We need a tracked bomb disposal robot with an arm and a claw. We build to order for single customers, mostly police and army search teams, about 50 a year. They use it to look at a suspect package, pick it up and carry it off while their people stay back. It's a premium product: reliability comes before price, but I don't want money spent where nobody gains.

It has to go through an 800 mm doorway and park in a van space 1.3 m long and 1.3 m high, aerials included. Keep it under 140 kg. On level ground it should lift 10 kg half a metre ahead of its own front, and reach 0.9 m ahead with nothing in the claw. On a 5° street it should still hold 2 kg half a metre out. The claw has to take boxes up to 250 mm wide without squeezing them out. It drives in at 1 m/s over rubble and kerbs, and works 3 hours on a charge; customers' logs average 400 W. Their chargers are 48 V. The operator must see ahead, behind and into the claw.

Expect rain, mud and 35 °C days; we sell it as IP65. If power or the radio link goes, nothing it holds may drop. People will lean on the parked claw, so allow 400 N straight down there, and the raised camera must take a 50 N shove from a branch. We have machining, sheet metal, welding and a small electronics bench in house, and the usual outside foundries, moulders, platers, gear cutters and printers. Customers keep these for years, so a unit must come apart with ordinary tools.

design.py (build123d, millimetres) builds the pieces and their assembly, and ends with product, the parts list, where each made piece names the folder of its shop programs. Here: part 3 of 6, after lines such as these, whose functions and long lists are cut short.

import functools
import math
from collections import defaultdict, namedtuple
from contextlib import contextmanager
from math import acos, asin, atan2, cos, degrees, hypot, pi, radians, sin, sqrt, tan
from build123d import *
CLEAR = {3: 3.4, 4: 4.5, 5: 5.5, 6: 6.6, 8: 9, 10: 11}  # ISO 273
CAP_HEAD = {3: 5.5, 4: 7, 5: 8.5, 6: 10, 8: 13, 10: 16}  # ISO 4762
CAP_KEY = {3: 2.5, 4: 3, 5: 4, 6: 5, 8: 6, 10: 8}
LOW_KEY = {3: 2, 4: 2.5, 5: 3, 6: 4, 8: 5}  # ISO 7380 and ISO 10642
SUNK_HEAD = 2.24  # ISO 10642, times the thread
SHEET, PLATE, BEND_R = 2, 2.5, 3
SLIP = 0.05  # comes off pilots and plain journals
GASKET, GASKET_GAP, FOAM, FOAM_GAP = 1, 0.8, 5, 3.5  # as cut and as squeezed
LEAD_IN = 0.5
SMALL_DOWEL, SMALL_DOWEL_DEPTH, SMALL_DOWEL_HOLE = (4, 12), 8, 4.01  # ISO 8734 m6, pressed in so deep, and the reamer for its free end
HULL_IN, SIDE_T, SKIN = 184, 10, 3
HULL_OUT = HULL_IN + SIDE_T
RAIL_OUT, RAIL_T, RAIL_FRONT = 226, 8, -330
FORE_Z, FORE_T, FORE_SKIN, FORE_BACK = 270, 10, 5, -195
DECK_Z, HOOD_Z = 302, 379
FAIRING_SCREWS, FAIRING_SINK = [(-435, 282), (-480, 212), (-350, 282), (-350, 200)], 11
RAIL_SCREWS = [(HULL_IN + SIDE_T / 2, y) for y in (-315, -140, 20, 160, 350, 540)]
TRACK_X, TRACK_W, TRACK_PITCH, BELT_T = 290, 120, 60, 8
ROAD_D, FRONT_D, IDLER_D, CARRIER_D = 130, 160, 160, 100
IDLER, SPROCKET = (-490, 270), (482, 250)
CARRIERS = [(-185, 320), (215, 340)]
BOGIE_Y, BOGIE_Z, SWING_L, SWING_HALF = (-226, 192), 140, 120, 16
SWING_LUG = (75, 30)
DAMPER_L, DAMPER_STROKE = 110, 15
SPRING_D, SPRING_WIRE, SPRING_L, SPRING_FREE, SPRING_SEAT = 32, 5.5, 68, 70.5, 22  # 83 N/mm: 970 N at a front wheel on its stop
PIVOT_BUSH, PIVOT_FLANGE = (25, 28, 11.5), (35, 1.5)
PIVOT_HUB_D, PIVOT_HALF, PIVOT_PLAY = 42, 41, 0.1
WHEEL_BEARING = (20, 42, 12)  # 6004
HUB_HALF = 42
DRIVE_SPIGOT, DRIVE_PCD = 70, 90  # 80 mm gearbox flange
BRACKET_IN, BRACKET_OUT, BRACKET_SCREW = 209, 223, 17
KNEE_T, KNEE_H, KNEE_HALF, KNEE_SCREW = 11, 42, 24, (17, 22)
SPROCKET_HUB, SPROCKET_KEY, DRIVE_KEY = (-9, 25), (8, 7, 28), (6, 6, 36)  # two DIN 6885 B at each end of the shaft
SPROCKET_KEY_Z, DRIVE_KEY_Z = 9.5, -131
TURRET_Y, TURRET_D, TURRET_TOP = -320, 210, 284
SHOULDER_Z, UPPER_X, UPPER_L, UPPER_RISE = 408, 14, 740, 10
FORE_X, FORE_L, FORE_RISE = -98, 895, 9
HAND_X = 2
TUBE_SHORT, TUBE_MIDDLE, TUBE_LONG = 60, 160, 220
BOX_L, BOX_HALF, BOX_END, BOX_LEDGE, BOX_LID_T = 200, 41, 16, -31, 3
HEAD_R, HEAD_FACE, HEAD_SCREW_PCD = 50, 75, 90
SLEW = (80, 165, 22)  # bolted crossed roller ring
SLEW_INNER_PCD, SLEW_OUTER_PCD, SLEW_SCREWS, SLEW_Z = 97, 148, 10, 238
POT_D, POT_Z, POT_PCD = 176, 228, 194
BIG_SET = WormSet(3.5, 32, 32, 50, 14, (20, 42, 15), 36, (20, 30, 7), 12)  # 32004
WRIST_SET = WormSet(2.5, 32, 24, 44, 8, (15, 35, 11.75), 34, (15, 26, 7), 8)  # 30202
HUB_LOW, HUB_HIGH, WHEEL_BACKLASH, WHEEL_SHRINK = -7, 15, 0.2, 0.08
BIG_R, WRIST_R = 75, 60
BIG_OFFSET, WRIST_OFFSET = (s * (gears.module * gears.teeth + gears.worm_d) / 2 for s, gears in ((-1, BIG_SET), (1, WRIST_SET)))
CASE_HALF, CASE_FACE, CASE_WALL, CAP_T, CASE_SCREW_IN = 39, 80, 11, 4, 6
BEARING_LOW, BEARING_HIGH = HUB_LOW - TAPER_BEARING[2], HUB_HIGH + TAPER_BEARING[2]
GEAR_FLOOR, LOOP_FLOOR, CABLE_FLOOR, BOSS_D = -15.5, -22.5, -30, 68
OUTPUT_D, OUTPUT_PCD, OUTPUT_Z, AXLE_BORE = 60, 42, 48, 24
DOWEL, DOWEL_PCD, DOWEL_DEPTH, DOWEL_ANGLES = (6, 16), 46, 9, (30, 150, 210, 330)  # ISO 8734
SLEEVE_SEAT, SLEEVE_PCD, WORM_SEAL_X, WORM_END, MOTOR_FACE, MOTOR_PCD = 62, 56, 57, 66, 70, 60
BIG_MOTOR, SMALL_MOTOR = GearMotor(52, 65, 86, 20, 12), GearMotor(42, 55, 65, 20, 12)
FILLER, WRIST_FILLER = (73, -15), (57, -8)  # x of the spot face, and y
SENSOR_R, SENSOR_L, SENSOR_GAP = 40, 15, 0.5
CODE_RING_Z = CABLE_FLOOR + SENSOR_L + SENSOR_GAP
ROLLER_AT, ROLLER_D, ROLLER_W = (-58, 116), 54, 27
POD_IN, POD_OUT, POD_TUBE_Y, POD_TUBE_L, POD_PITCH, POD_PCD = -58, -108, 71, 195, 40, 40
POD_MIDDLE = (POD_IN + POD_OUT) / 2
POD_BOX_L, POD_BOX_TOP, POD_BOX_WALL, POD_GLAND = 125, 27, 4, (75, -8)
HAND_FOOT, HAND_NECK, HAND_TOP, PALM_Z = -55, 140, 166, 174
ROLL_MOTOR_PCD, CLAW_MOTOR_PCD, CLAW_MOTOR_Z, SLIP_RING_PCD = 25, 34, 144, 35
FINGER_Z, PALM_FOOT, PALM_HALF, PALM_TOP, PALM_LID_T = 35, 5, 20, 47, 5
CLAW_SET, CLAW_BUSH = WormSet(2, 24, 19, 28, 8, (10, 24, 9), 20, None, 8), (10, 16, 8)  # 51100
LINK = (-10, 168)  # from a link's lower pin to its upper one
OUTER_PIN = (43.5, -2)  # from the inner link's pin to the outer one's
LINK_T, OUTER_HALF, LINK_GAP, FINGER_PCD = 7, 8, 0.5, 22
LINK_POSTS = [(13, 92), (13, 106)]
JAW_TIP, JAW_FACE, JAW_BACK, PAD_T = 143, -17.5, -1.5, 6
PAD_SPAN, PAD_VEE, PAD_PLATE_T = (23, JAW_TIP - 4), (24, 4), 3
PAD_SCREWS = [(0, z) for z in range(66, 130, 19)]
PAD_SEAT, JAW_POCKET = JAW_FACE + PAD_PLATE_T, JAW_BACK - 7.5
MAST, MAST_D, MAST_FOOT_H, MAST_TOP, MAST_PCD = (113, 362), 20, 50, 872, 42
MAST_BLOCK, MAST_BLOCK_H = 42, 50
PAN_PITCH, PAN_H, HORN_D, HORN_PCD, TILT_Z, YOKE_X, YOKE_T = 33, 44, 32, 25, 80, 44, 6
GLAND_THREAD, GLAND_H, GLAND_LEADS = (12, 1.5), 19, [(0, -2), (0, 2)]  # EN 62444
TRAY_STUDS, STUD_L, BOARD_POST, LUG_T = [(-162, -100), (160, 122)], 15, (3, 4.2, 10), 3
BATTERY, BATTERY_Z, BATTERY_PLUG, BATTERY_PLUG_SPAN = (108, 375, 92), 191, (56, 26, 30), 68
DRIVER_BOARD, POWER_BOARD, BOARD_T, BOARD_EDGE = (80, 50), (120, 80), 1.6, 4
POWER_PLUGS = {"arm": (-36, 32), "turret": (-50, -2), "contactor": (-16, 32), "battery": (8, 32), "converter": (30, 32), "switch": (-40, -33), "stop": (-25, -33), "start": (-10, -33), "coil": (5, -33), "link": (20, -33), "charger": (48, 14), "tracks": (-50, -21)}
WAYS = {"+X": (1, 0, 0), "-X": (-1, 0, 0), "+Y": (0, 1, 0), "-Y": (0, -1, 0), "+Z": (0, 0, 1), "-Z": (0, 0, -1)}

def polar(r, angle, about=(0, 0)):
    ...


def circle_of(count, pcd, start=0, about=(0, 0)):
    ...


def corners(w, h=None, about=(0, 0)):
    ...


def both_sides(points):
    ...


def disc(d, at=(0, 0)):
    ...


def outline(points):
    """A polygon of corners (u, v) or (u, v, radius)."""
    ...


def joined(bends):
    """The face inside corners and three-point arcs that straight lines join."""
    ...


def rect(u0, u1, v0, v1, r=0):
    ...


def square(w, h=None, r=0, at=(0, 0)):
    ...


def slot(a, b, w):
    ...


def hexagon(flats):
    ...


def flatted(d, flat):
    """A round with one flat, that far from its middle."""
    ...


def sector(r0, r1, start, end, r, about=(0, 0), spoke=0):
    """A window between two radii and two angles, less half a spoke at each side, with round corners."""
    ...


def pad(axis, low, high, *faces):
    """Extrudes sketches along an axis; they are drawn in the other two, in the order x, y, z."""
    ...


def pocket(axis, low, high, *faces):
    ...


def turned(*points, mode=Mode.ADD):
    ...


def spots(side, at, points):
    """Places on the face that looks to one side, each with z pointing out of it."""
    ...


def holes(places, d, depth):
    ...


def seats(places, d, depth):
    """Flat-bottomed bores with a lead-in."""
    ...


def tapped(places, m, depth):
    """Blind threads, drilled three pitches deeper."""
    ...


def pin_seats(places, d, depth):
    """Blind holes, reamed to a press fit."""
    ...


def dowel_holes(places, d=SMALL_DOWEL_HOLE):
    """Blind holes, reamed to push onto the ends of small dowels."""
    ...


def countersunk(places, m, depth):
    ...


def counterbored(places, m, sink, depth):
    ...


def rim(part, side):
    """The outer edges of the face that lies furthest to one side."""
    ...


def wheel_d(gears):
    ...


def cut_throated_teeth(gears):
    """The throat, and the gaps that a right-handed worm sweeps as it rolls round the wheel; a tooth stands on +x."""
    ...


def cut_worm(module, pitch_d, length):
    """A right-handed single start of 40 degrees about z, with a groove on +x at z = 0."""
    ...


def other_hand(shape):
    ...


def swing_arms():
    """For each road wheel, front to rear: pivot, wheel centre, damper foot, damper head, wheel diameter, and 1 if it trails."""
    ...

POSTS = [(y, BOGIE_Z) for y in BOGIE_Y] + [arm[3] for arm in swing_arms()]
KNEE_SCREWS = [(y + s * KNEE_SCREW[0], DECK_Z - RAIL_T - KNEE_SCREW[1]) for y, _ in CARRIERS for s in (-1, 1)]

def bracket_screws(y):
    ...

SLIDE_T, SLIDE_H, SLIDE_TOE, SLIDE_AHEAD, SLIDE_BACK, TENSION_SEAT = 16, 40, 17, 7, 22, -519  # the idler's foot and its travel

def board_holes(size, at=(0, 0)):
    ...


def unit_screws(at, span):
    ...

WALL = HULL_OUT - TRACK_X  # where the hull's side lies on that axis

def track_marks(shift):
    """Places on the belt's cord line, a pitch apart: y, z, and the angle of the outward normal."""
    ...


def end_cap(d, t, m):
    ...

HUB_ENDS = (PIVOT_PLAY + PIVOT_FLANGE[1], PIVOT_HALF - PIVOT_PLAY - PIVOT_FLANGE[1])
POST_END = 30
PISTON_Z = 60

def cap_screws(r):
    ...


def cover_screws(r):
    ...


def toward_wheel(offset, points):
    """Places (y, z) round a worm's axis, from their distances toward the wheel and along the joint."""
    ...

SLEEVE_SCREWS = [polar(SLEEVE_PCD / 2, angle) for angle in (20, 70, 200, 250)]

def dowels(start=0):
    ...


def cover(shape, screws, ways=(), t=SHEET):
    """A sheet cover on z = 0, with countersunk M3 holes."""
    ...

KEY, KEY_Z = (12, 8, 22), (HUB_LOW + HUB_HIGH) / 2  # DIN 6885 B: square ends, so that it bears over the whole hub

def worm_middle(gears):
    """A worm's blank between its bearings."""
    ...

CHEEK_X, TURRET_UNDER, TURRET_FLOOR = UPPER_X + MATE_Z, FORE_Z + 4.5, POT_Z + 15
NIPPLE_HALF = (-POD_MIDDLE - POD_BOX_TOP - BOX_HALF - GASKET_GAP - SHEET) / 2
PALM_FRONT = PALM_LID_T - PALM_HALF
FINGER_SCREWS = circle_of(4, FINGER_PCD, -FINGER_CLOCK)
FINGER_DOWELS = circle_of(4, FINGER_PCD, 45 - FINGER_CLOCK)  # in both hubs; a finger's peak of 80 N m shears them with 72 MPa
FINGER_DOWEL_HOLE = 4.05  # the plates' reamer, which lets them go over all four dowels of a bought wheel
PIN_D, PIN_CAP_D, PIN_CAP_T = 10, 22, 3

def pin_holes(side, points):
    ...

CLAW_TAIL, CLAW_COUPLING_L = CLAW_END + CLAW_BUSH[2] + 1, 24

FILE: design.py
def make_claw_worm():
    d = CLAW_BUSH[0] - 0.03
    with BuildPart() as part:
        turned((0, -CLAW_TAIL), (d, -CLAW_TAIL, 0.3), (d, -CLAW_SET.span), *worm_middle(CLAW_SET), (d, CLAW_SET.span), (d, CLAW_TAIL - 1, LEAD_IN), (0, CLAW_TAIL - 1))
        pad("Z", -CLAW_TAIL - CLAW_COUPLING_L / 2, -CLAW_TAIL, hexagon(CLAW_SET.flats))
        cut_worm(CLAW_SET.module, CLAW_SET.worm_d, CLAW_SET.worm_l)
    return part.part


LINK_IN = PALM_HALF + LINK_GAP


def finger_dowels():
    return spots("+Z", LINK_IN, FINGER_DOWELS) + spots("-Z", -LINK_IN, FINGER_DOWELS)


def make_finger_wheel():
    """On each hub four screws clamp a finger plate, and four dowels clock it and carry the torque."""
    tip, half = wheel_d(CLAW_SET), CLAW_SET.rim_half
    with BuildPart() as part:
        turned((14, -LINK_IN), (30 - SLIP, -LINK_IN, LEAD_IN), (30 - SLIP, -half), (tip, -half), (tip, half), (36, half), (36, -PALM_FRONT - 0.1), (30 - SLIP, -PALM_FRONT - 0.1), (30 - SLIP, LINK_IN, LEAD_IN), (14, LINK_IN))
        tapped(spots("+Z", LINK_IN, FINGER_SCREWS) + spots("-Z", -LINK_IN, FINGER_SCREWS), 4, 10)
        pin_seats(finger_dowels(), SMALL_DOWEL[0], SMALL_DOWEL_DEPTH)
        cut_throated_teeth(CLAW_SET)
    return part.part


def bow(r0, r1, outer, inner):
    """A link's outline: two eyes, and two arcs that touch both. Also gives the arcs' centres."""
    span, heading = hypot(*LINK), degrees(atan2(LINK[1], LINK[0]))

    def arc(radius, grow):
        a, b = radius + grow * r0, radius + grow * r1
        centre = polar(a, heading + degrees(acos((a * a + span * span - b * b) / (2 * a * span))))
        low, high = (degrees(atan2(p[1] - centre[1], p[0] - centre[0])) for p in ((0, 0), LINK))
        return centre, [polar(radius, angle, centre) for angle in (low, (low + high) / 2, high)]

    (outer_centre, back), (inner_centre, belly) = arc(outer, -1), arc(inner, 1)
    return joined([back, [back[2], polar(r1, 110, LINK), belly[2]], belly[::-1], [belly[0], polar(r0, 255), back[0]]]), outer_centre, inner_centre


@functools.cache
def make_left_finger_plate():
    outer, inner = 170, 165
    shape, outer_centre, inner_centre = bow(23, 13, outer, inner)
    with BuildPart() as part:
        pad("Z", 0, LINK_T, shape)
        chamfer(rim(part, "+Z"), 1)
        pocket("Z", LINK_T - 2, LINK_T, *(sector(outer - 14, outer - 4, *span, 2.5, outer_centre) for span in ((-16, 6), (16, 25))))
        pocket("Z", LINK_T - 2, LINK_T, *(sector(inner + 4, inner + 13, *span, 2.5, inner_centre) for span in ((-22, -1), (9, 17))))
        countersunk(spots("+Z", LINK_T, FINGER_SCREWS + LINK_POSTS), 4, LINK_T)
        holes(spots("+Z", LINK_T, [LINK]), PIN_D, LINK_T)
        dowel_holes(spots("-Z", 0, FINGER_DOWELS), FINGER_DOWEL_HOLE)
    return part.part


def make_right_finger_plate():
    return other_hand(make_left_finger_plate())


def make_outer_link():
    outer = 220
    shape, centre, _ = bow(11, 11, outer, 185)
    with BuildPart() as part:
        pad("Z", -OUTER_HALF, OUTER_HALF, shape)
        for s in (-1, 1):
            pocket("Z", s * (OUTER_HALF - 4), s * OUTER_HALF, *(sector(outer - 17, outer - 4, *span, 3.5, centre) for span in ((-14, 2), (5, 21))))
        holes(spots("+Z", OUTER_HALF, [(0, 0), LINK]), PIN_D, 2 * OUTER_HALF)
    return part.part


def make_jaw():
    with BuildPart() as part:
        pad("Y", -PALM_HALF, PALM_HALF, outline([(PAD_SEAT, JAW_TIP, 4), (PAD_SEAT, PAD_SPAN[0] - 3, 10.5), (JAW_FACE, PAD_SPAN[0] - 10), (JAW_FACE, -16, 16), (87, -16, 14), (JAW_BACK, 48, 10.5), (JAW_BACK, JAW_TIP, 8)]))
        pocket("Y", -OUTER_HALF - 0.2, OUTER_HALF + 0.2, rect(12, 70, -20, 60))
        pocket("X", JAW_POCKET, JAW_BACK, *(square(26, 15, 3.5, p) for p in PAD_SCREWS))
        holes(spots("+X", JAW_POCKET, PAD_SCREWS), CLEAR[3], JAW_POCKET - PAD_SEAT)
        for side, s in (("-Y", -1), ("+Y", 1)):
            pocket("Y", s * (PALM_HALF - 7), s * PALM_HALF, outline([(-10, 16, 3.5), (36, 16, 3.5), (-10, 49, 3.5)]))
            pin_holes(side, [OUTER_PIN])
        holes(spots("+Y", PALM_HALF, [(0, 0)]), PIN_D, 2 * PALM_HALF)
    return part.part


PAD_SHAPE = rect(1 - PALM_HALF, PALM_HALF - 1, *PAD_SPAN, 3)


def make_pad_plate():
    return cover(PAD_SHAPE, [], [(3, PAD_SCREWS)], PAD_PLATE_T)


def make_jaw_pad():
    """A pipe seats in the vee across it."""
    middle, (width, depth) = sum(PAD_SPAN) / 2, PAD_VEE
    with BuildPart() as part:
        pad("Z", 0, PAD_T, PAD_SHAPE)
        pocket("X", -PALM_HALF, PALM_HALF, outline([(middle - width / 2, PAD_T), (middle, PAD_T - depth, 4), (middle + width / 2, PAD_T)]))
    return part.part


def tapped_pin(d, half):
    with BuildPart() as part:
        turned((0, -half), (d, -half, LEAD_IN), (d, half, LEAD_IN), (0, half))
        tapped(spots("+Z", half, [(0, 0)]) + spots("-Z", -half, [(0, 0)]), 4, 10)
    return part.part


def make_short_pin():
    return tapped_pin(PIN_D - SLIP, PALM_HALF - PIN_CAP_T)


def make_long_pin():
    return tapped_pin(PIN_D - SLIP, LINK_IN + LINK_T)


def make_finger_post():
    return tapped_pin(10, LINK_IN)


def make_pin_cap():
    return end_cap(PIN_CAP_D, PIN_CAP_T, 4)


# ---- Mast

MAST_SEAT, MAST_SOCKET, MAST_CLAMP_Z, MAST_LENS_Z = 10, 16, 38, 32


def make_mast_foot():
    with BuildPart() as part:
        turned((14, 0), (54, 0), (54, 7, 1), (32, 7), (32, MAST_FOOT_H, 1), (MAST_D + 0.1, MAST_FOOT_H, LEAD_IN), (MAST_D + 0.1, MAST_SEAT), (14, MAST_SEAT))
        holes(spots("-Z", 0, circle_of(4, MAST_PCD, 45)), 4, 7)
        holes(spots("+X", 16, [(0, MAST_CLAMP_Z)]), 5, 10)
    return part.part


def make_mast_pole():
    return ring(MAST_D - 4, MAST_D, MAST_TOP + MAST_SOCKET - HOOD_Z - MAST_SEAT)


def make_mast_block():
    half = MAST_BLOCK / 2
    with BuildPart() as part:
        pad("Z", 0, MAST_BLOCK_H, square(MAST_BLOCK, r=6))
        fillet(rim(part, "-Z"), 4)
        seats(spots("-Z", 0, [(0, 0)]), MAST_D + 0.1, MAST_SOCKET)
        holes(spots("-Z", 0, [(0, 0)]), 11, MAST_BLOCK_H)
        holes(spots("-Y", -half, [(0, MAST_LENS_Z)]), 20.1, 13)
        holes(spots("-Y", -half, [(0, MAST_LENS_Z)]), 9, half)
        holes(spots("+Y", half, [(0, 9)]), 5, 14)
        tapped(spots("+Z", MAST_BLOCK_H, corners(PAN_PITCH)), 3, 7)
    return part.part


YOKE_LINE = [(-21, YOKE_T), (YOKE_X, YOKE_T, 4.5), (YOKE_X, TILT_Z + 22)]


def make_tilt_yoke():
    """The gland in its foot shuts the hollow pan actuator, and with it the mast and the hull."""
    with BuildPart() as part:
        pad("Y", -22, 22, outline([*YOKE_LINE, (YOKE_X + YOKE_T, TILT_Z + 22, 1), (YOKE_X + YOKE_T, 0, 4), (-21, 0, 1)]))
        holes(spots("-Z", 0, circle_of(4, HORN_PCD, 45)), CLEAR[3], YOKE_T)
        holes(spots("-Z", 0, [(0, 0)]), GLAND_THREAD[0], YOKE_T)
        holes(spots("-X", YOKE_X, [(0, TILT_Z)]), 9, YOKE_T)
        holes(spots("-X", YOKE_X, corners(PAN_PITCH, about=(0, TILT_Z))), 3, YOKE_T)
    return part.part


ZOOM_SCREWS = both_sides([(28, 0)])


def make_camera_plate():
    return cover(square(68, 36, 6), circle_of(4, HORN_PCD, 45), [(9, [(0, 0)]), (CLEAR[3], ZOOM_SCREWS)])


# ---- Bought parts


@functools.cache
def ring(bore, d, length, edge=0):
    corner = (edge,) if edge else ()
    with BuildPart() as part:
        turned((bore, 0), (d, 0, *corner), (d, length, *corner), (bore, length))
    return part.part


def make_cap_screw(m, length):
    with BuildPart() as part:
        turned((0, -length), (m, -length, m / 10), (m, 0), (CAP_HEAD[m], 0), (CAP_HEAD[m], m, m / 12), (0, m))
        pocket("Z", 0.45 * m, m, hexagon(CAP_KEY[m]))
    return part.part


def make_sunk_screw(m, length):
    with BuildPart() as part:
        turned((0, -length), (m, -length, m / 10), (m, (1 - SUNK_HEAD) * m / 2), (SUNK_HEAD * m, 0), (0, 0))
        pocket("Z", -0.44 * m, 0, hexagon(LOW_KEY[m]))
    return part.part


def make_button_screw(m, length):
    with BuildPart() as part:
        turned((0, -length), (m, -length, m / 10), (m, 0), (0, 0))
        revolve(Plane.XZ * joined([[(0, 0)], [(0.95 * m, 0)], [(0.95 * m, 0.08 * m), (0.71 * m, 0.37 * m), (0.4 * m, 0.55 * m)], [(0, 0.55 * m)]]), Axis.Z)
        pocket("Z", 0.22 * m, m, hexagon(LOW_KEY[m]))
    return part.part


def make_set_screw(m, length):
    with BuildPart() as part:
        turned((0, -length), (m, -length, 0.12 * m), (m, 0), (0, 0))
        pocket("Z", -0.5 * m, 0, hexagon(m / 2))
    return part.part


def make_nut(m, flats, height):
    with BuildPart() as part:
        pad("Z", 0, height, hexagon(flats) - disc(m))
    return part.part


def make_lock_nut():
    with BuildPart() as part:
        turned((4, 0), (6.6, 0), (6.6, 5, LEAD_IN), (4, 5))
        pad("Z", 0, 3.2, hexagon(7) - disc(4))
    return part.part


def make_clinch_stud():
    with BuildPart() as part:
        turned((0, 0), (4, 0), (4, STUD_L, LEAD_IN), (0, STUD_L))
    return part.part


def make_clinch_nut():
    with BuildPart() as part:
        turned((4, -0.9), (5.4, -0.9), (5.4, 0), (7.9, 0), (7.9, 2), (4, 2))
    return part.part


def make_cable_bush(bore, d, length):
    with BuildPart() as part:
        turned((bore, -length), (d, -length), (d, 0), (d + 2, 0), (d + 2, 1), (bore, 1))
    return part.part


def make_standoff(m, flats, length):
    with BuildPart() as part:
        pad("Z", 0, length, hexagon(flats))
        pad("Z", -2 * m, 0, disc(m))
        holes(spots("+Z", length, [(0, 0)]), m, min(2 * m, length - 1))
    return part.part


def make_cable_gland():
    """Its rubber insert is drawn shut on the leads; an O-ring under the hexagon seals the thread."""
    d = GLAND_THREAD[0]
    with BuildPart() as part:
        turned((0, -YOKE_T), (d, -YOKE_T, LEAD_IN), (d, 0), (13, 0), (13, GLAND_H, 2), (0, GLAND_H))
        for span in ((0, 4.5), (8, 15)):
            pad("Z", *span, hexagon(14))
        holes(spots("+Z", GLAND_H, GLAND_LEADS), 3, GLAND_H + YOKE_T)
    return part.part


def make_key(width, height, length):
    with BuildPart() as part:
        pad("X", 0, height, slot((0, (width - length) / 2), (0, (length - width) / 2), width))
    return part.part


def make_square_key(width, height, length):
    with BuildPart() as part:
        pad("X", 0, height, square(width, length))
    return part.part


def make_circlip(groove, width, t):
    with BuildPart() as part:
        pad("Z", 0, t, disc(groove + 2 * width) - disc(groove) - rect(0, groove, -2, 2))
    return part.part


def make_eye_bolt(m, collar, outer, inner):
    with BuildPart() as part:
        turned((0, -13), (m, -13, LEAD_IN), (m, 0), (collar, 0), (collar, 3), (collar - 8, 6), (0, 6))
        with Locations((0, 0, outer / 2 + 0.5)):
            Torus((outer + inner) / 4, (outer - inner) / 4, rotation=(90, 0, 0))
    return part.part


def race(size):
    return round(size[0] + 0.32 * (size[1] - size[0]), 1)


def make_inner_ring(size):
    return ring(size[0], race(size), size[2])


def make_outer_ring(size):
    return ring(race(size) + 0.1, *size[1:], 0.3)


WORM_RACE = (31.5, 38)  # the cone on which the rollers run, at the outer ring's back and front


def make_worm_bearing_outer_ring():
    _, d, length = BIG_SET.bearing
    with BuildPart() as part:
        turned((WORM_RACE[0], 0), (d, 0, LEAD_IN), (d, length - 3), (WORM_RACE[1], length - 3))
    return part.part


def make_worm_bearing_inner_ring():
    bore, _, length = BIG_SET.bearing
    with BuildPart() as part:
        turned((bore, 0), (WORM_RACE[0] - 0.1, 0), (WORM_RACE[1] - 0.1, length - 3), (WORM_RACE[0], length - 3), (WORM_RACE[0], length), (bore, length))
    return part.part


WRIST_BEARING_BORE = 15  # bore
WRIST_BEARING_OD = 35  # outside diameter
WRIST_BEARING_T = 11.75  # width in all, back to back
WRIST_BEARING_B = 11  # width of the inner ring
WRIST_BEARING_CW = 10  # width of the outer ring
WRIST_BEARING_RI = 0.6  # inner ring: corner radius at the back, smallest
WRIST_BEARING_RO = 0.6  # outer ring: corner radius at the back, smallest
WRIST_BEARING_ROLLER = 4.7  # roller diameter, middle
WRIST_BEARING_N = 14  # rollers
WRIST_BEARING_ANGLE = 13.134  # outer raceway from the axis
WRIST_BEARING_LEAN = 11.067  # roller axis from the shaft's axis
WRIST_BEARING_APEX = -57.987  # height where the cones meet
WRIST_BEARING_S = 65.118  # from there to the roller's middle


def make_wrist_bearing_outer_ring():
    slope = math.tan(math.radians(WRIST_BEARING_ANGLE))
    with BuildPart() as ring:
        Cylinder(WRIST_BEARING_OD / 2, WRIST_BEARING_CW, align=(Align.CENTER, Align.CENTER, Align.MIN))
        fillet(ring.edges().filter_by(GeomType.CIRCLE).sort_by(Axis.Z)[0], WRIST_BEARING_RO)
        Cone(0.04 - WRIST_BEARING_APEX * slope, 0.04 + (WRIST_BEARING_CW - WRIST_BEARING_APEX) * slope, WRIST_BEARING_CW, align=(Align.CENTER, Align.CENTER, Align.MIN), mode=Mode.SUBTRACT)
    return ring.part


def make_wrist_bearing_inner_ring():
    half = math.radians(WRIST_BEARING_ANGLE - WRIST_BEARING_LEAN)  # the roller's own taper
    slope = math.tan(math.radians(WRIST_BEARING_LEAN) - half)
    long = 0.68 * WRIST_BEARING_B
    low, high = WRIST_BEARING_T - 0.87 * WRIST_BEARING_B, WRIST_BEARING_T - 0.19 * WRIST_BEARING_B  # the raceway lies between two ribs
    r_low, r_high = (low - WRIST_BEARING_APEX) * slope + 0.05, (high - WRIST_BEARING_APEX) * slope + 0.05
    cage = (WRIST_BEARING_BORE + WRIST_BEARING_OD) / 4 + 0.2 * WRIST_BEARING_ROLLER
    flare = 0.41 * WRIST_BEARING_B * math.tan(math.radians(WRIST_BEARING_LEAN))
    with BuildPart() as ring:
        with Locations((0, 0, (low + high) / 2)):
            Cone(cage - flare, cage + flare, 0.82 * WRIST_BEARING_B)
            Cone(cage - flare - 0.12 * WRIST_BEARING_ROLLER, cage + flare - 0.12 * WRIST_BEARING_ROLLER, 0.82 * WRIST_BEARING_B, mode=Mode.SUBTRACT)
        with Locations(*[Rot(0, 0, 360 * k / WRIST_BEARING_N) * Pos(0, 0, WRIST_BEARING_APEX) * Rot(0, WRIST_BEARING_LEAN, 0) * Pos(0, 0, WRIST_BEARING_S) for k in range(WRIST_BEARING_N)]):
            Cone((WRIST_BEARING_S - long / 2) * math.tan(half), (WRIST_BEARING_S + long / 2) * math.tan(half), long)
        with BuildSketch(Plane.XZ):
            Polygon((WRIST_BEARING_BORE / 2, WRIST_BEARING_T - WRIST_BEARING_B), (r_low + 0.12 * WRIST_BEARING_ROLLER, WRIST_BEARING_T - WRIST_BEARING_B), (r_low + 0.12 * WRIST_BEARING_ROLLER, low), (r_low, low), (r_high, high),
                    (r_high + 0.35 * WRIST_BEARING_ROLLER, high), (r_high + 0.35 * WRIST_BEARING_ROLLER, WRIST_BEARING_T), (WRIST_BEARING_BORE / 2, WRIST_BEARING_T), align=None)
        revolve(axis=Axis.Z)
        fillet(ring.edges().filter_by(GeomType.CIRCLE).group_by(Axis.Z)[-1].sort_by(SortBy.RADIUS)[0], WRIST_BEARING_RI)
    return ring.part


CLAW_BEARING_BORE = 10  # bore of the shaft washer
CLAW_BEARING_OD = 24  # outside diameter of the housing washer
CLAW_BEARING_H = 9  # height
CLAW_BEARING_HB = 11  # bore of the housing washer, clear of the shaft
CLAW_BEARING_R = 0.3  # smallest corner radius of the washers
CLAW_BEARING_BALL = 4.762  # ball diameter
CLAW_BEARING_N = 10  # balls


def claw_bearing_helper(bore, outside):
    with BuildPart() as washer:
        Cylinder(outside / 2, (CLAW_BEARING_H - 0.55 * CLAW_BEARING_BALL) / 2, align=(Align.CENTER, Align.CENTER, Align.MIN))
        Cylinder(bore / 2, CLAW_BEARING_H, mode=Mode.SUBTRACT)
        fillet(washer.edges().filter_by(GeomType.CIRCLE).group_by(Axis.Z)[0], CLAW_BEARING_R)
        with Locations((0, 0, CLAW_BEARING_H / 2 + 0.02 * CLAW_BEARING_BALL - 0.02)):
            Torus((CLAW_BEARING_BORE + CLAW_BEARING_OD) / 4, 0.52 * CLAW_BEARING_BALL, mode=Mode.SUBTRACT)  # the groove that the balls run in
    return washer.part


def make_claw_bearing_housing_washer():
    return claw_bearing_helper(CLAW_BEARING_HB, CLAW_BEARING_OD)


def make_claw_bearing_balls():
    with BuildPart() as balls:
        Cylinder((CLAW_BEARING_BORE + CLAW_BEARING_OD) / 4 + 0.58 * CLAW_BEARING_BALL, 0.35 * CLAW_BEARING_BALL)  # the cage
        Cylinder((CLAW_BEARING_BORE + CLAW_BEARING_OD) / 4 - 0.58 * CLAW_BEARING_BALL, CLAW_BEARING_H, mode=Mode.SUBTRACT)
        with PolarLocations((CLAW_BEARING_BORE + CLAW_BEARING_OD) / 4, CLAW_BEARING_N):
            Sphere(CLAW_BEARING_BALL / 2)
    return Pos(0, 0, CLAW_BEARING_H / 2) * balls.part


def make_claw_bearing_shaft_washer():
    return Location((0, 0, CLAW_BEARING_H), (180, 0, 0)) * claw_bearing_helper(CLAW_BEARING_BORE, CLAW_BEARING_OD - 0.2)


def make_slewing_outer():
    with BuildPart() as part:
        turned((124.1, 0), (SLEW[1], 0, 1), (SLEW[1], SLEW[2], 1), (124.1, SLEW[2]))
        counterbored(spots("+Z", SLEW[2], circle_of(SLEW_SCREWS, SLEW_OUTER_PCD, 18)), 5, 5.4, SLEW[2])
    return part.part


def make_slewing_inner():
    with BuildPart() as part:
        turned((SLEW[0], 0, 1), (124, 0), (124, SLEW[2]), (SLEW[0], SLEW[2], 1))
        holes(spots("+Z", SLEW[2], circle_of(SLEW_SCREWS, SLEW_INNER_PCD, 18)), 5, SLEW[2])
    return part.part


SHAFT_ROOT = 4  # an output shaft is drawn as far as its gearbox's own bearing


def make_joint_gearbox(motor, gears):
    spigot = gears.seal[1] - SLIP
    with BuildPart() as part:
        turned((0, -motor.gearbox), (motor.d, -motor.gearbox), (motor.d, 0), (spigot, 0), (spigot, 3, LEAD_IN), (15.1, 3), (15.1, -SHAFT_ROOT), (0, -SHAFT_ROOT))
        pad("Z", -5, 0, (Rot(0, 0, 45) * square(52.4)) & disc(68))
        holes(spots("+Z", 0, circle_of(4, MOTOR_PCD)), CLEAR[4], 5)
    return part.part


def make_round_gearbox(motor, boss, shaft, screws):
    d, length = motor.d, motor.gearbox
    with BuildPart() as part:
        turned((0, -length), (d, -length), (d, 0, LEAD_IN), (boss - SLIP, 0), (boss - SLIP, 2), (shaft + 0.1, 2), (shaft + 0.1, -SHAFT_ROOT), (0, -SHAFT_ROOT))
        holes(spots("+Z", 0, screws), 3, 7)
    return part.part


def make_motor_shaft(d, start, end):
    with BuildPart() as part:
        pad("Z", -SHAFT_ROOT, start, disc(d))
        pad("Z", start, end, flatted(d, d / 2 - 1))
    return part.part


def make_hexagon_shaft(d, flats, start, end):
    with BuildPart() as part:
        pad("Z", -SHAFT_ROOT, start, disc(d))
        pad("Z", start, end, hexagon(flats))
    return part.part


def make_claw_coupling():
    with BuildPart() as part:
        pad("Z", 0, CLAW_COUPLING_L, disc(14) - hexagon(CLAW_SET.flats + SLIP))
    return part.part


def make_pivot_bush():
    (bore, d, length), (flange, t) = PIVOT_BUSH, PIVOT_FLANGE
    with BuildPart() as part:
        turned((bore, t - length), (d, t - length, LEAD_IN), (d, 0), (flange, 0), (flange, t), (bore, t, LEAD_IN))
    return part.part


def make_thumb_screw(m, length):
    with BuildPart() as part:
        turned((0, -length), (m, -length, m / 10), (m, 0), (2 * m, 0), (2 * m, 1.5 * m), (4 * m, 1.5 * m, LEAD_IN), (4 * m, 2.3 * m, LEAD_IN), (0, 2.3 * m))
    return part.part


def make_filler_plug():
    with BuildPart() as part:
        turned((0, -8), (10, -8, LEAD_IN), (10, 0), (14, 0), (14, 3, LEAD_IN), (0, 3))
        pocket("Z", -2, 3, hexagon(5))
    return part.part

def make_track_gearbox():
    with BuildPart() as part:
        pad("Z", -125, 0, square(80, r=6))
        pad("Z", 0, 3, disc(DRIVE_SPIGOT - SLIP))
        holes(spots("+Z", 3, [(0, 0)]), 45.1, 53)
        holes(spots("+Z", 0, circle_of(4, DRIVE_PCD, 45)), 6, 14)
    return part.part


def make_track_motor():
    with BuildPart() as part:
        pad("Z", 0, 100, square(80, r=14))
    return part.part


def make_track_output():
    with BuildPart() as part:
        pad("Z", -50, 0, disc(45))
        pocket("Z", -45, 0, disc(20), square(25.6, DRIVE_KEY[0]))
    return part.part


def make_angle_sensor():
    with BuildPart() as part:
        turned((0, -SENSOR_L), (10, -SENSOR_L, LEAD_IN), (10, 0), (0, 0))
        pad("Z", 0, 4, hexagon(13))
    return part.part


def make_load_sensor():
    with BuildPart() as part:
        pad("Z", 0, 5, square(26, 10, 1))
    return part.part


def make_panel_camera():
    with BuildPart() as part:
        turned((0, -26), (22, -26), (22, 0), (40, 0), (40, 6, 2), (26, 6), (20, 3), (14, 3), (14, 1), (0, 1))
    return part.part


def make_wrist_camera():
    with BuildPart() as part:
        turned((0, -12), (33.9, -12), (33.9, 0), (31.6, 0), (31.6, SHEET), (0, SHEET))
    return part.part


def make_mast_camera():
    with BuildPart() as part:
        turned((0, -13), (20, -13), (20, 0), (26, 0), (26, 4, 1), (14, 4), (14, 1), (0, 1))
    return part.part


def make_zoom_camera():
    with BuildPart() as part:
        pad("X", -42, 42, square(46, 48, 8, (0, 24)))
        pad("X", -50, -42, disc(38, (0, 24)))
        holes(spots("-X", -50, [(0, 24)]), 32, 5)
        holes(spots("-Z", 0, ZOOM_SCREWS), 3, 7)
    return part.part


def make_actuator_case():
    with BuildPart() as part:
        pad("Z", 0, 4, square(MAST_BLOCK, r=4) - disc(9))
        turned((9, 4), (38, 4), (38, PAN_H - 4, 1), (HORN_D + 0.1, PAN_H - 4), (HORN_D + 0.1, PAN_H - 12), (9, PAN_H - 12))
        holes(spots("+Z", 4, corners(PAN_PITCH)), CLEAR[3], 4)
    return part.part


def make_actuator_horn():
    with BuildPart() as part:
        pad("Z", PAN_H - 12, PAN_H, disc(HORN_D) - disc(9))
        holes(spots("+Z", PAN_H, circle_of(4, HORN_PCD, 45)), 3, 7)
    return part.part


def make_slip_ring_stator():
    with BuildPart() as part:
        turned((0, -26), (22, -26), (22, 0), (44, 0), (44, 2.5), (8.1, 2.5), (8.1, -18), (0, -18))
        holes(spots("+Z", 2.5, circle_of(3, SLIP_RING_PCD)), CLEAR[3], 2.5)
    return part.part


def make_lamp():
    with BuildPart() as part:
        pad("Z", 0, 12, square(40, 20, 5))
        pad("Z", -20, 0, disc(10))
    return part.part


def make_panel_body(thread, depth, collar, height):
    """A switch, socket or aerial base: a threaded barrel under a collar."""
    with BuildPart() as part:
        turned((0, -depth), (thread, -depth, LEAD_IN), (thread, 0), (collar, 0), (collar, height, LEAD_IN), (0, height))
    return part.part


def make_stop_head():
    with BuildPart() as part:
        turned((0, 0), (14, 0), (14, 8), (30, 8), (30, 22, 4), (0, 22))
    return part.part


def make_elbow_plug():
    with BuildPart() as part:
        turned((0, 0), (28, 0, 1), (28, 14, 1), (22, 14), (22, 20), (26, 20), (26, 56, 2), (0, 56))
        pad("Y", 0, 26, disc(18, (0, 42)))
    return part.part


def make_aerial_knuckle():
    with BuildPart() as part:
        turned((0, 0), (22, 0, 1), (22, 24, 1), (14, 24), (14, 34), (18, 34, 1), (18, 72), (0, 72))
    return part.part


def make_skid_roller():
    with BuildPart() as part:
        turned((10.1, 0), (ROLLER_D, 0), (ROLLER_D, ROLLER_W), (10.1, ROLLER_W))
        fillet(part.edges().filter_by(GeomType.CIRCLE).group_by(SortBy.RADIUS)[-1], 7)
    return part.part


def make_unit(size, span=0):
    """A cased unit, on two lugs if it has a span."""
    with BuildPart() as part:
        pad("Z", 0, size[2], square(*size[:2], 6))
        fillet(rim(part, "+Z"), 4)
        if span:
            pad("Z", 0, LUG_T, square(span + 12, 24, 4))
            holes(spots("+Z", LUG_T, unit_screws((0, 0), span)), CLEAR[4], LUG_T)
    return part.part


BATTERY_PINS = both_sides([(14, BATTERY_PLUG[2] / 2)])


def make_battery():
    """From its rear face, which has a sunk handle."""
    width, length, height = BATTERY
    with BuildPart() as part:
        pad("Y", -length, 0, rect(-width / 2, width / 2, 0, height, 6))
        chamfer(rim(part, "-Y"), 2)
        pad("Y", -length - 12, -length, *(disc(8, p) for p in BATTERY_PINS))
        pocket("Y", -22, 0, square(88, 50, 8, (0, height / 2)))
        pad("X", -44, 44, disc(10, (-6, height / 2)))
    return part.part


def make_battery_plug():
    with BuildPart() as part:
        add(make_unit(BATTERY_PLUG, BATTERY_PLUG_SPAN))
        seats(spots("+Y", BATTERY_PLUG[1] / 2, BATTERY_PINS), 8.1, 13)
    return part.part


def board(size, *terminals):
    with BuildPart() as part:
        pad("Z", 0, BOARD_T, square(*size, 3))
        holes(spots("+Z", BOARD_T, [*board_holes(size), *terminals]), 3.2, BOARD_T)
    return part.part


def make_driver_board():
    return board(DRIVER_BOARD)


def make_power_board():
    return board(POWER_BOARD, POWER_PLUGS["tracks"])


# ---- Laying out: each copy's place, body, joins and step of assembly

PLACES, BODIES, JOINS, GROUPS, STEPS = defaultdict(list), defaultdict(list, hull=[]), [], [], [[]]
JOINTS, COUPLES, LOOPS, STOPS, SPRINGS, DRIVES, ROLLING = [], [], [], [], [], [], []
HOME, FLIP = Location(), Rot(180, 0, 0)


def way_of(place, side="+Z"):
    return [round(v, 5) for v in (place * Pos(WAYS[side])).position - place.position]


def point_of(place, *at):
    return [round(v, 3) for v in (place * Pos(*at)).position]


def copy(name, place, body):
    PLACES[name].append(place)
    BODIES[body].append(f"{name}-{len(PLACES[name])}")
    return BODIES[body][-1]


def step(names, way, travel, **how):
    STEPS[-1].append({"put": names, "from": list(way), "travel": travel, **how})


def put(name, place, body, side="+Z", travel=80, **how):
    """Adds a copy that comes from that side of its own frame."""
    label = copy(name, place, body)
    step([label], way_of(place, side), travel, **how)
    return label


def put_all(name, places, body, travel=40):
    labels = [copy(name, place, body) for place in places]
    step(labels, way_of(places[0]), travel)
    return labels


def screws(kind, m, length, places, body, travel=0):
    """Every screw goes in with medium threadlocker, which also seals its hole."""
    return put_all(f"{kind} screw M{m}x{length}", places, body, travel or length + 2)


def moves(*legs):
    return [[round(length * v, 3) for v in way] for way, length in legs]


def tucked_screws(m, length, places, middle, body):
    """Cap screws beside a tube or a case, brought in from the side."""
    for place in places:
        aside = (place.position - middle.position).normalized()
        STEPS[-1].append({"put": [copy(f"Cap screw M{m}x{length}", place, body)], "path": moves((way_of(place), length + 1), (aside, 60))})


def join(a, b, how):
    JOINS.append([a, b, how])


def bedded(a, *others):
    for b in others:
        join(a, b, "glue")  # flange sealant that keeps water out; screws hold the joint, and it comes apart again


@contextmanager
def group(name, way, travel, *further, **how):
    """What is put inside is built aside, and then goes in as one."""
    STEPS.append([])
    yield
    GROUPS.append({"group": name, "steps": STEPS.pop()})
    STEPS[-1].append({"put": ["@" + name], "path": moves((way, travel), *further), **how})


def bearing(name, place, outer_body, inner_body, side="+Z", travel=80):
    rings = [copy(f"{name} outer ring", place, outer_body), copy(f"{name} inner ring", place, inner_body)]
    step(rings, way_of(place, side), travel)
    return rings


def seat(rings, housing, shaft):
    join(rings[0], housing, "press")
    join(rings[1], shaft, "press")


def hinge(name, on, moves, place, side="+Z", **more):
    JOINTS.append({"name": name, "type": "hinge", "on": on, "moves": moves, "at": point_of(place, 0, 0, 0), "axis": way_of(place, side), **more})


def drive(joint, by, rated, peak, speed, brake=True):
    """The peak is set by the driver's current limit. Only the camera's worm actuators have no brake."""
    DRIVES.append({"joint": joint, "by": by, "rated": rated, "peak": peak, "speed": speed, "brake": brake})


def gear_motor(title, motor, face, body):
    """Its fixed parts, one behind the other."""
    behind = [copy(f"{title} {motor._fields[k]}", face * Pos(0, 0, -sum(motor[1 : k + 1])), body) for k in (2, 3, 4)]
    return [copy(f"{title} gearbox", face, body), *behind]


def small_dowels(places, host, body):
    for place in places:
        join(put("Small dowel", place * Pos(0, 0, -SMALL_DOWEL_DEPTH), body, travel=20), host, "press")


def capped(place, body, cap="Hub cap", m=6, length=16, t=5):
    put(cap, place, body, travel=15)
    screws("Countersunk", m, length, [place * Pos(0, 0, t)], body)


def panel_unit(parts, place, panel, m):
    """The parts of one bought unit, each at its height, through a seal and a panel, with a nut behind."""
    put(f"Panel seal M{m}", place, "hull", travel=50)
    unit = [copy(name, place * Pos(0, 0, GASKET_GAP + z), "hull") for name, z in parts]
    step(unit, way_of(place), 50)
    put(f"Panel nut M{m}", place * Pos(0, 0, -panel) * FLIP, "hull", travel=34 - panel)
    return unit


def covered(name, seal, place, points, body, t=SHEET, gap=GASKET_GAP):
    """A cover on its gasket."""
    if seal:
        put(seal, place, body, travel=30)
        place = place * Pos(0, 0, gap)
    put(name, place, body, travel=30)
    screws("Countersunk", 3, 8 if t == SHEET else 10, [place * p for p in spots("+Z", t, points)], body)


def driving_camera(place, panel):
    join(*panel_unit([("Driving camera", 0), ("Driving camera lens", 1)], place, panel, 22), "glue")


# ---- Worm units

TURRET = Pos(0, TURRET_Y, 0)
TURRET_UNIT = TURRET * Pos(0, 0, POT_Z - CASE_HALF - CAP_T) * Rot(0, 0, 90)
CHEEK = Pos(CHEEK_X, TURRET_Y, SHOULDER_Z)
SHOULDER = Plane((UPPER_X, TURRET_Y, SHOULDER_Z), x_dir=(0, *polar(1, UPPER_RISE)), z_dir=WAYS["+X"]).location
ELBOW = SHOULDER * Pos(UPPER_L, 0, 0) * Rot(0, 180, 0)
FOREARM = ELBOW * Pos(0, 0, UPPER_X - FORE_X) * Rot(0, 0, UPPER_RISE - FORE_RISE)
WRIST = FOREARM * Pos(FORE_L, -WRIST_OFFSET, 0) * Rot(0, 180, 0)
HAND = Pos(HAND_X, WRIST.position.Y, WRIST.position.Z)
CLAW = HAND * Pos(0, 0, PALM_Z + FINGER_Z)
ALONG_X = Rot(0, 90, 0)
UPPER_BOX = SHOULDER * Pos(CASE_FACE + TUBE_MIDDLE, BIG_OFFSET, 0)
FORE_BOXES = [FOREARM * Pos(HEAD_FACE + TUBE_SHORT + k * (BOX_L + TUBE_SHORT), 0, 0) for k in range(2)]
POD_BOX = WRIST * Pos(CASE_FACE + POD_TUBE_L, POD_TUBE_Y, POD_MIDDLE)
NIPPLE = POD_BOX * Pos(*POD_GLAND, POD_BOX_TOP + NIPPLE_HALF)
LOAD_SENSOR = UPPER_BOX * spots("+Y", -34, [(76, 34)])[0]
WORM_DRIVES = {"turret": (BIG_SET, SMALL_MOTOR), "shoulder": (BIG_SET, BIG_MOTOR), "elbow": (BIG_SET, BIG_MOTOR), "wrist": (WRIST_SET, SMALL_MOTOR)}


def worm_unit(joint, at, case_body, axle_body, turn, sense, rating):
    """A whole worm drive. turn: how the axle stands in its case; sense: 1 if the joint moves the axle, -1 if the case."""
    wrist, turret, rotor = joint == "wrist", joint == "turret", f"{joint} worm"
    (gears, motor), title = WORM_DRIVES[joint], joint.capitalize()
    r, offset, filler, worm_name = (WRIST_R, WRIST_OFFSET, WRIST_FILLER, "Wrist worm") if wrist else (BIG_R, BIG_OFFSET, FILLER, "Worm")
    ratio, hub = gears.teeth * offset / abs(offset), at * Rot(0, 0, turn)
    line = at * Plane((0, offset, 0), x_dir=(0, -offset, 0), z_dir=WAYS["+X"]).location
    spun, worm_end = line * Rot(0, 0, turn * ratio), gears.span + gears.bearing[2]

    case = put("Wrist case" if wrist else "Gear case", at, case_body)
    low = None if turret else bearing("Taper bearing", at * Pos(0, 0, BEARING_LOW), case_body, axle_body)
    far = bearing(f"{worm_name} bearing", line * Pos(0, 0, -worm_end), case_body, rotor, travel=140)
    shim = put("Wrist shim" if wrist else "Axle shim", at * Pos(0, 0, CASE_HALF), case_body)
    with group(f"{joint} axle", way_of(at), 90):
        cap = put("Wrist cap" if wrist else "Case cap", at, case_body)
        high = None if turret else bearing("Taper bearing", at * Pos(0, 0, HUB_HIGH), case_body, axle_body, "-Z")
        join(put("Axle seal", at * Pos(0, 0, CASE_HALF + CAP_T - 8), case_body), cap, "press")
        axle = put("Joint axle", hub, axle_body, travel=90)
        for dowel in put_all("Dowel", [hub * p for p in spots("+Z", OUTPUT_Z - DOWEL_DEPTH, dowels())], axle_body):
            join(dowel, axle, "press")
        if turret:
            put("Axle spacer", hub * Pos(0, 0, HUB_HIGH), axle_body, "-Z")
        for angle in (0, 180):
            put("Key 12x8x22", hub * Rot(0, 0, angle) * Pos(15, 0, KEY_Z), axle_body, "+X", 70)
        wheel = put("Wrist wheel" if wrist else "Worm wheel", hub, axle_body, "-Z")
        join(wheel, axle, "press")
        join(put("Wrist encoder ring" if wrist else "Encoder ring", hub * Pos(0, 0, CODE_RING_Z), axle_body, "-Z"), wheel, "glue")
        if turret:
            put("Axle spacer", hub * Pos(0, 0, BEARING_LOW), axle_body, "-Z")
    bedded(shim, cap, case)
    if turret:
        with group("turret well", WAYS["+Z"], 40):
            deck = put("Foredeck", HOME, case_body)
            bedded(put("Turret pot", TURRET, case_body), deck, cap)
            screws("Countersunk", 5, 12, [TURRET * p for p in spots("+Z", FORE_Z + 4, circle_of(8, POT_PCD, 22.5))], case_body)
        screws("Countersunk", 4, 25, [at * p for p in spots("+Z", CASE_HALF + CAP_T + SLEW_Z - POT_Z, cap_screws(r))], case_body)
    else:
        seat(low, case, axle)
        seat(high, cap, axle)
        screws("Countersunk", 4, 12, [at * p for p in spots("+Z", CASE_HALF + CAP_T, cap_screws(r))], case_body)
    join(put("Circlip 40", hub * Pos(0, 0, BEARING_LOW - 1.8), axle_body, "-Z"), axle, "snap")
    join(put("Rear seal", at * Pos(0, 0, CABLE_FLOOR), case_body, "-Z"), case, "press")
    with group(rotor, way_of(line), 135, lead=round(pi * gears.module, 4), at=point_of(line, 0, 0, 0)):
        worm = put(worm_name, spun, rotor)
        join(bearing(f"{worm_name} bearing", line * Pos(0, 0, worm_end) * FLIP, case_body, rotor, "-Z")[1], worm, "press")
    join(far[1], worm, "glue")  # weak retaining compound stops the ring creeping, and lets go when warmed
    put(f"{worm_name} shim", line * Pos(0, 0, worm_end), case_body)
    with group(f"{joint} sleeve", way_of(line), 50):
        sleeve = put("Wrist sleeve" if wrist else "Bearing sleeve", line, case_body)
        join(put(f"{worm_name} seal", line * Pos(0, 0, WORM_SEAL_X), case_body), sleeve, "press")
    bedded(sleeve, case)
    screws("Countersunk", 5, 16, [at * p for p in spots("+X", MOTOR_FACE, toward_wheel(offset, SLEEVE_SCREWS))], case_body)
    unit = gear_motor(title, motor, line * Pos(0, 0, MOTOR_FACE) * FLIP, case_body)
    shaft = copy(f"{title} motor shaft", spun * Pos(0, 0, MOTOR_FACE) * FLIP, rotor)
    step([*unit, shaft], way_of(line), 40)
    screws("Cap", 4, 12, [at * p for p in spots("+X", MOTOR_FACE + 5, circle_of(4, MOTOR_PCD, 0, (offset, 0)))], case_body)
    put("Angle sensor", at * Pos(-SENSOR_R, 0, CABLE_FLOOR) * FLIP, case_body)
    put("Filler plug", at * spots("+X", filler[0], [(filler[1], 0)])[0], case_body, travel=20)  # two thirds full of polyglycol gear grease, NLGI 00
    if wrist:
        bedded(put("Wrist cover", at, case_body, "-Z"), case)
        screws("Countersunk", 3, 8, [at * p for p in spots("-Z", -CASE_HALF - 3, cover_screws(r))], case_body)
    else:
        covered("Case cover", "Case gasket", at * Pos(0, 0, -CASE_HALF) * FLIP, cover_screws(r), case_body)

    hinge(rotor, case_body, rotor, line)
    COUPLES.append({"follows": rotor, "drive": joint, "ratio": sense * ratio, "between": [worm, wheel]})
    drive(joint, [unit[0], shaft], *rating)
    return case


# ---- Chassis


def outboard(side, at, z=0):
    return Plane((side * (TRACK_X + z), *at), x_dir=WAYS["+Y"], z_dir=(side, 0, 0)).location


SIDES = ((1, "left", "+X", "-X"), (-1, "right", "-X", "+X"))


def sprocket_place(side):
    angle = min(track_marks(0.5), key=lambda mark: -mark[0])[2]
    return outboard(side, SPROCKET) * Rot(0, 0, side * angle)


def lay_side(side, name, out, inward):
    title, turning, hub = name.capitalize(), f"{name} sprocket", sprocket_place(side)
    wall = put(f"{title} side plate", HOME, "hull")
    bedded(wall, *put_all("Pivot post", [outboard(side, p) for p in POSTS[:2]], "hull"))
    bedded(wall, *put_all("Spring post", [outboard(side, p) for p in POSTS[2:]], "hull"))
    screws("Cap", 10, 25, spots(inward, side * HULL_IN, POSTS), "hull")
    with group(f"{name} final drive", WAYS[out], 70):
        housing = put("Drive housing", outboard(side, SPROCKET), "hull")
        outer = bearing("Drive bearing", hub * Pos(0, 0, -44), "hull", turning)
        join(put("Drive seal", hub * Pos(0, 0, -30), "hull"), housing, "press")
        shaft = put("Sprocket shaft", hub, turning, travel=140)
        seat(outer, housing, shaft)
        seat(bearing("Drive bearing", hub * Pos(0, 0, WALL - 5), "hull", turning, "-Z"), housing, shaft)
        join(put("Circlip 30", hub * Pos(0, 0, WALL - 6.55), turning, "-Z"), shaft, "snap")
        for angle in (0, 180):
            put("Key 6x6x36", hub * Rot(0, 0, angle) * Pos(6.5, 0, DRIVE_KEY_Z), turning, "+X")
            put("Key 8x7x28", hub * Rot(0, 0, angle) * Pos(11, 0, SPROCKET_KEY_Z), turning, "+X")
    bedded(wall, housing)
    face = outboard(side, SPROCKET, HULL_IN - TRACK_X)
    motor = face * Pos(-40, 0, -85) * Rot(0, -90, 0)
    unit = [copy("Track gearbox", face, "hull"), copy("Track motor", motor, "hull"), copy("Track brake", motor * Pos(0, 0, 100), "hull"), copy("Track encoder", motor * Pos(0, 0, 135), "hull"), copy("Track gearbox output", hub * Pos(0, 0, HULL_IN - TRACK_X), turning)]
    step(unit, WAYS[inward], 60)
    screws("Cap", 6, 30, spots(out, side * (HULL_OUT + 8), circle_of(4, DRIVE_PCD, 45, SPROCKET)), "hull")
    hinge(f"{name} track", "hull", turning, Pos(side * TRACK_X, *SPROCKET), "+X")
    drive(f"{name} track", [unit[0], unit[-1]], 55, 150, 720)


def lay_rail(side, name, out, inward):
    with group(f"{name} rail", WAYS["+Z"], 40):
        bedded(put(f"{name.capitalize()} rail", HOME, "hull"), f"{name.capitalize()} side plate-1", "Deck step-1", "Deck beam-1", "Tail-1")
        for (y, z), bracket in zip(CARRIERS, ("Low bracket", "High bracket")):
            put(bracket, Pos(side * (BRACKET_IN + BRACKET_OUT) / 2, y, DECK_Z) * Rot(0, 0, 90 - 90 * side), "hull")
            put("Rail knee", Pos(side * HULL_OUT, y, DECK_Z - RAIL_T) * Rot(0, 0, 90 - 90 * side), "hull", "-Z")
            screws("Cap", 6, 25, spots("-Z", DECK_Z - 2 * RAIL_T, [(side * u, v) for u, v in bracket_screws(y)]), "hull")
            put("Carrier axle", outboard(side, (y, z)), "hull")
            screws("Countersunk", 8, 25, spots(inward, side * BRACKET_IN, [(y, z)]), "hull")
    screws("Countersunk", 4, 16, spots("+Z", DECK_Z, [(side * x, y) for x, y in RAIL_SCREWS]), "hull")
    screws("Cap", 6, 20, spots(out, side * (HULL_OUT + KNEE_T), KNEE_SCREWS), "hull")


def lay_swing_arm(side, name, pivot, wheel, foot, head, d):
    arm, rolling, tube, rod = (f"{name} {part}" for part in ("arm", "wheel", "damper", "rod"))
    trails = 1 if wheel[0] > pivot[0] else -1
    frame = Plane((side * TRACK_X, *pivot), x_dir=(0, wheel[0] - pivot[0], wheel[1] - pivot[1]), z_dir=(trails, 0, 0)).location
    hub, upright, size = frame * Pos(SWING_L, 0, 0), Pos(side * TRACK_X, *foot), "Front" if d == FRONT_D else "Road"
    with group(arm, (side, 0, 0), 110):
        lever = put("Swing arm", frame, arm)
        for end in (frame * Pos(0, 0, HUB_ENDS[0]) * FLIP, frame * Pos(0, 0, HUB_ENDS[1])):
            join(put("Pivot bush", end, arm), lever, "press")
            put("Pivot felt", end, arm)
        axle = put("Wheel axle", hub, rolling)
        with group(tube, WAYS["+Z"], 50):
            damper = [copy("Damper body", upright, tube), copy("Damper rod", upright, rod)]
            step(damper, WAYS["+Z"], 50)
            spring = put("Spring", upright * Pos(0, 0, SPRING_SEAT), "hull", "-Z", 110)
            put("Damper seat", upright, rod, "-X", 40)
        join(put("Damper pin", frame * Pos(*SWING_LUG, -SWING_HALF), arm), lever, "press")
        tyres = []
        for end in (hub, hub * FLIP):
            seat(bearing("Wheel bearing", end * Pos(0, 0, SWING_HALF - WHEEL_BEARING[2]), arm, rolling), lever, axle)
            wheel_disc = put(f"{size} wheel", end, rolling)
            tyres.append(put(f"{size} tyre", end, rolling))
            join(tyres[-1], wheel_disc, "glue")
            capped(end * Pos(0, 0, HUB_HALF), rolling)

    lever_r, post_r = hypot(*SWING_LUG), hypot(head[0] - pivot[0], head[1] - pivot[1])
    spread = [degrees(acos((lever_r**2 + post_r**2 - length**2) / (2 * lever_r * post_r))) for length in (DAMPER_L, DAMPER_L - DAMPER_STROKE)]
    bump = round(spread[0] - spread[1], 2)
    hinge(arm, "hull", arm, frame, range=[0, bump])
    hinge(rolling, arm, rolling, Pos(side * TRACK_X, *wheel), "+X")
    hinge(tube, "hull", tube, Pos(side * TRACK_X, *head), "+X")
    JOINTS.append({"name": rod, "type": "slide", "on": tube, "moves": rod, "at": point_of(upright, 0, 0, PISTON_Z), "axis": WAYS["+Z"], "range": [0, DAMPER_STROKE]})
    LOOPS.append({"between": [rod, arm], "at": point_of(upright, 0, 0, 0), "axis": WAYS["+X"]})
    STOPS.extend({"joint": arm, "at": at, "between": damper} for at in (0, bump))
    SPRINGS.append({"copy": spring, "from": [rod, point_of(upright, 0, 0, SPRING_SEAT)], "to": [tube, point_of(upright, 0, 0, SPRING_SEAT + SPRING_L)]})
    return rolling, tyres[0]


def lay_twin_wheel(piece, body, place):
    with group(body, way_of(place), 100):
        wheel = put(piece, place, body)
        for end in (place, place * FLIP):
            join(bearing("Wheel bearing", end * Pos(0, 0, HUB_HALF - WHEEL_BEARING[2]), body, "hull")[0], wheel, "press")
    capped(place * Pos(0, 0, HUB_HALF), "hull")
    hinge(body, "hull", body, Pos(place.position), "+X")
    return body, wheel


def lay_running_gear(side, name, out):
    with group(f"{name} tensioner", WAYS[out], 160):
        put(f"{name.capitalize()} fairing", HOME, "hull")
        put("Idler axle", outboard(side, IDLER), "hull", "-Z", 150)
        screws("Cap", 8, 35, spots("-Y", TENSION_SEAT, [(side * (HULL_OUT + SLIDE_T / 2), IDLER[1])]), "hull")
    screws("Cap", 6, 30, spots(out, side * (RAIL_OUT - FAIRING_SINK), FAIRING_SCREWS), "hull")
    wheels = [lay_twin_wheel("Idler", f"{name} idler", outboard(side, IDLER))]
    for k, at in enumerate(CARRIERS, 1):
        wheels.append(lay_twin_wheel("Carrier roller", f"{name} carrier {k}", outboard(side, at)))
    for k, (*arm, trails) in sorted(enumerate(swing_arms(), 1), key=lambda item: item[1][-1] * side):
        wheels.append(lay_swing_arm(side, f"{name} {k}", *arm))
        put("Post cap", outboard(side, arm[3]), "hull", travel=40)
        if trails > 0:
            put("Eye bolt M8", outboard(side, arm[3], POST_END) * Rot(0, 0, 90), "hull", travel=20)
        else:
            screws("Button", 8, 16, [outboard(side, arm[3], POST_END)], "hull")
    for at in POSTS[:2]:
        capped(outboard(side, at, PIVOT_HALF), "hull", "Shaft cap", 8, 20, 7)
    hub, turning = sprocket_place(side), f"{name} sprocket"
    sprocket = put("Sprocket", hub, turning)
    capped(hub * Pos(0, 0, SPROCKET_HUB[1]), turning, "Shaft cap", 8, 20, 7)
    track = copy("Track", Pos(side * TRACK_X, 0, 0), "hull")
    STEPS[-1].append({"put": [track], "in_place": "wound"})  # an endless belt, levered on with the idler drawn back
    COUPLES.extend({"follows": body, "drive": f"{name} track", "between": [wheel, sprocket], "belt": track} for body, wheel in wheels)
    ROLLING.extend([body, tyre] for body, tyre in wheels[-4:])  # the tyres run on the track, which runs on the floor
